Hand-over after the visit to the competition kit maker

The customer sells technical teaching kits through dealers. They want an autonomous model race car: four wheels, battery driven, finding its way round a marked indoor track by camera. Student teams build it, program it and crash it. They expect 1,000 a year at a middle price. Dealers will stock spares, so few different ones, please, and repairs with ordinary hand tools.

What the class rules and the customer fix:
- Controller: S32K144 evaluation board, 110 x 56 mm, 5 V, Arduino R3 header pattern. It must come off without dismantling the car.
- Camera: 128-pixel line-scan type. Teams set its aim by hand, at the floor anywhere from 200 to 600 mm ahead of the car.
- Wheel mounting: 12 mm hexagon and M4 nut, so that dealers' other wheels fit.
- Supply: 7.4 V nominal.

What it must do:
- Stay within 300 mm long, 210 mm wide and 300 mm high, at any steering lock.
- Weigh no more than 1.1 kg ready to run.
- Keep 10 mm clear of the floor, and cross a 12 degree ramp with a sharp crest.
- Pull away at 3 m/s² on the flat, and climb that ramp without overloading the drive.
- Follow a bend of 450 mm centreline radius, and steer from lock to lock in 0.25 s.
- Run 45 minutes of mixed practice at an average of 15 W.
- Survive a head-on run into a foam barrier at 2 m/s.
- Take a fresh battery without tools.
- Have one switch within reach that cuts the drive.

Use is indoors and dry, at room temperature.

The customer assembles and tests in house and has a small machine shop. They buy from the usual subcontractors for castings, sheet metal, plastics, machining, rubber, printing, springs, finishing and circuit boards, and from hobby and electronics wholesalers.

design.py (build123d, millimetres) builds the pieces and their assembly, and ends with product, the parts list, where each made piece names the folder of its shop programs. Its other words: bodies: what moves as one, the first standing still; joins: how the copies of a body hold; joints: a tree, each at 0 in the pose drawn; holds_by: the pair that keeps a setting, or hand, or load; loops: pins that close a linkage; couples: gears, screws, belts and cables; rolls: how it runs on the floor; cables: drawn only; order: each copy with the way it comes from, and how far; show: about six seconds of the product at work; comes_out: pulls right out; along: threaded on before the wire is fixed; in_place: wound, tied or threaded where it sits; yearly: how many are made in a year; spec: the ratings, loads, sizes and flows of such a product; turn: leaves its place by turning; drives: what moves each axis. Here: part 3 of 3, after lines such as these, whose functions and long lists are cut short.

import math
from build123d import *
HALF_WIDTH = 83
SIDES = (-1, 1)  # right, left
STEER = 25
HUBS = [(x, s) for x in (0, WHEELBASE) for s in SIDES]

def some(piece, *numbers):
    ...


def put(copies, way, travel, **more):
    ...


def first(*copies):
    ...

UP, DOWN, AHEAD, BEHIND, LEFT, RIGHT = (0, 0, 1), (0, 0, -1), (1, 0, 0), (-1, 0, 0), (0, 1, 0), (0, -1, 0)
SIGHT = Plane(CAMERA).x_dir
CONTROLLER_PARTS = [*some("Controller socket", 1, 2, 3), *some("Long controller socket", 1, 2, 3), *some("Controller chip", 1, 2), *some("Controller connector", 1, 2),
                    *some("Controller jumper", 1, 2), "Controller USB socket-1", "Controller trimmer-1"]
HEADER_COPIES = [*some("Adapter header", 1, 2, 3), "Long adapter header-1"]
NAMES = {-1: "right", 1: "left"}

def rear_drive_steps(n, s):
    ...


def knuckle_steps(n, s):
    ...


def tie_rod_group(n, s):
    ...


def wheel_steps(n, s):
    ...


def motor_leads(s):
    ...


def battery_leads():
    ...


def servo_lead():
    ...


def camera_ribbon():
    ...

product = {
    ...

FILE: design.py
    "rolls": {"along": AHEAD, "wheels": [[f"{NAMES[s]} {'front' if x else 'rear'} wheel", f"Tyre-{n}"] for n, (x, s) in enumerate(HUBS, 1)]},
    # Rails
    #   7.4 V, 6.5 A running and 15 A at peak (2 x 6 A, the stalled servo and the logic):
    #     battery > XT60 > 14 AWG > supply terminal > 20 A fuse > reverse guard > pass transistor > four BTN8982 half bridges and the system board
    #     the fuse is for a short on the boards, and carries a start at full throttle; the power switch carries only the transistors' gate current, 0.15 mA
    #   6 V, 3 A: LMR33630 on the system board, which regulates down to 6.5 V at its input > servo socket
    #   5 V, 0.8 A: AMS1117 on the system board > adapter > the controller's 5 V pin, and breakout > camera
    # Loads and signals
    #   each motor, 2.7 A rated: two half bridges > resettable fuse > JST VH > 18 AWG pair; the bridges brake, and report the current, so that the controller can limit it to 6 A
    #     the resettable fuse holds 3.3 A, and cuts a blocked motor off whatever the program does
    # no encoders are fitted; a header on the system board takes the pulses of two, which go on the brackets' towers
    #   servo, 1 A and 3 A stalled: the controller's PWM > adapter > system board > JST XH > three-core lead
    #   line-scan camera, 10 mA: clock, start pulse and analogue output > six-core flat cable > breakout > system board > adapter
    #   there is no stop button: the power switch cuts the drives
    # Leads aren't steps of the order: the motors come with theirs, the supply plug's pair is screwed into its terminal before the system board goes on,
    # and the servo's and the camera's are laid before the tape is wound
    "cables": [*battery_leads(), *motor_leads(-1), *motor_leads(1), *servo_lead(), *camera_ribbon()],
    "order": [
        first("Chassis plate-1"),
        *[step for n, s in enumerate(SIDES, 1) for step in rear_drive_steps(n, s) + knuckle_steps(n, s)],
        {"group": "servo", "steps": [
            first("Servo frame-1"), put(some("Insert", 9, 10), DOWN, 8), put(["Servo-1", "Servo output-1"], BEHIND, 30), put(some("Servo washer", 1, 2, 3, 4), BEHIND, 15),
            put(some("Servo screw", 1, 2, 3, 4), BEHIND, 20)]},
        put("@servo", UP, 60), put(some("Plate screw", 9, 10), DOWN, 12),
        *[tie_rod_group(n, s) for n, s in enumerate(SIDES, 1)],
        {"group": "linkage", "steps": [
            first("Servo horn-1"), put("@tie rod 1", BEHIND, 15), put("@tie rod 2", BEHIND, 15), put(some("Link screw", 1, 3), BEHIND, 20), put(some("Link nut", 1, 3), AHEAD, 10)]},
        put("@linkage", BEHIND, 50), put("Horn screw-1", BEHIND, 12), put(some("Link screw", 2, 4), DOWN, 20), put(some("Link nut", 2, 4), UP, 10),
        {"group": "mast", "steps": [first("Mast socket-1"), put(some("Insert", 11, 12), DOWN, 8), put("Mast-1", UP, 20), put("Pinch screw-1", BEHIND, 20), put("Pinch nut-1", AHEAD, 15)]},
        {"put": ["@mast"], "path": [[0, 0, 3], [-50, 0, 0]]}, put(some("Plate screw", 11, 12), DOWN, 12),
        {"group": "cradle", "steps": [first("Battery cradle-1"), put(some("Insert", 13, 14), DOWN, 8), put("Battery pad-1", BEHIND, 10)]},
        put("@cradle", UP, 65), put(some("Plate screw", 13, 14), DOWN, 12),
        {"group": "system board", "steps": [
            first("System board-1"), put("System socket-1", BEHIND, 10), put(["System header-1", "Servo socket-1"], AHEAD, 10), put(["Breakout riser-1", "Breakout socket-1", "Breakout board-1"], AHEAD, 20)]},
        {"group": "adapter", "steps": [first("Adapter board-1"), put("Adapter socket-1", BEHIND, 10), put(HEADER_COPIES, AHEAD, 10)]},
        {"group": "board stack", "steps": [
            first("Driver board-1"), put(["Power switch-1", "Supply terminal-1", "Motor socket-1", "Motor socket-2", "Driver header-1"], AHEAD, 12),
            put(some("Board foot", 1, 2), BEHIND, 10), put(some("Short spacer", 1, 2) + some("Upper spacer", 1, 2), AHEAD, 15), put(some("Spacer screw", 1, 2), BEHIND, 10),
            put("@system board", AHEAD, 20), put(some("Long spacer", 1, 2, 3, 4), AHEAD, 20), put("Servo plug-1", AHEAD, 15), put("@adapter", AHEAD, 20), put(some("Board screw", 1, 2, 3, 4), AHEAD, 20),
            put(["Controller-1", *CONTROLLER_PARTS], AHEAD, 20)]},
        put("@board stack", UP, 240), put(some("Foot screw", 1, 2, 3, 4), DOWN, 12), put("Motor plug-1", RIGHT, 20), put("Motor plug-2", LEFT, 20),
        {"group": "lens", "steps": [first("Lens-1"), put("Lens ring-1", -SIGHT, 10)]},
        {"group": "camera", "steps": [
            first("Camera board-1"), put("Ribbon socket-1", -SIGHT, 8), put("Lens holder-1", SIGHT, 10), put(some("Holder screw", 1, 2), -SIGHT, 10), put("@lens", SIGHT, 10)]},
        {"group": "camera head", "steps": [
            first("Camera bracket-1"), put(some("Camera insert", 1, 2), SIGHT, 8), put("Clamp half-1", RIGHT, 25), put("Clamp half-2", LEFT, 25), put("Tilt screw-1", LEFT, 30), put("Tilt nut-1", RIGHT, 15),
            put("Clamp nut-1", RIGHT, 10), put("Clamp screw-1", LEFT, 20), put("@camera", SIGHT, 10), put(some("Camera screw", 1, 2), SIGHT, 15)]},
        put("@camera head", UP, 105), {"put": ["Mast tape-1"], "in_place": "wound"},
        *[step for n, (_, s) in enumerate(HUBS, 1) for step in wheel_steps(n, s)],
        put(["Battery-1", *some("Battery cap", 1, 2)], UP, 55), put("Supply plug-1", UP, 20), put("Battery plug-1", BEHIND, 12),
    ],
    "show": [
        {"move": {"camera tilt": -12}, "seconds": 0.6}, {"move": {"camera tilt": 0, "roll": 120}, "seconds": 1},
        {"move": {"roll": 260, "steering": STEER}, "seconds": 1.3}, {"move": {"roll": 460, "steering": -STEER}, "seconds": 1.8}, {"move": {"roll": 600, "steering": 0}, "seconds": 1.3}],
    "spec": {"grams": 930, "volts": 7.4, "watts": 15, "run_hours": 0.75, "size": [None, 2 * HALF_WIDTH, None]},
}
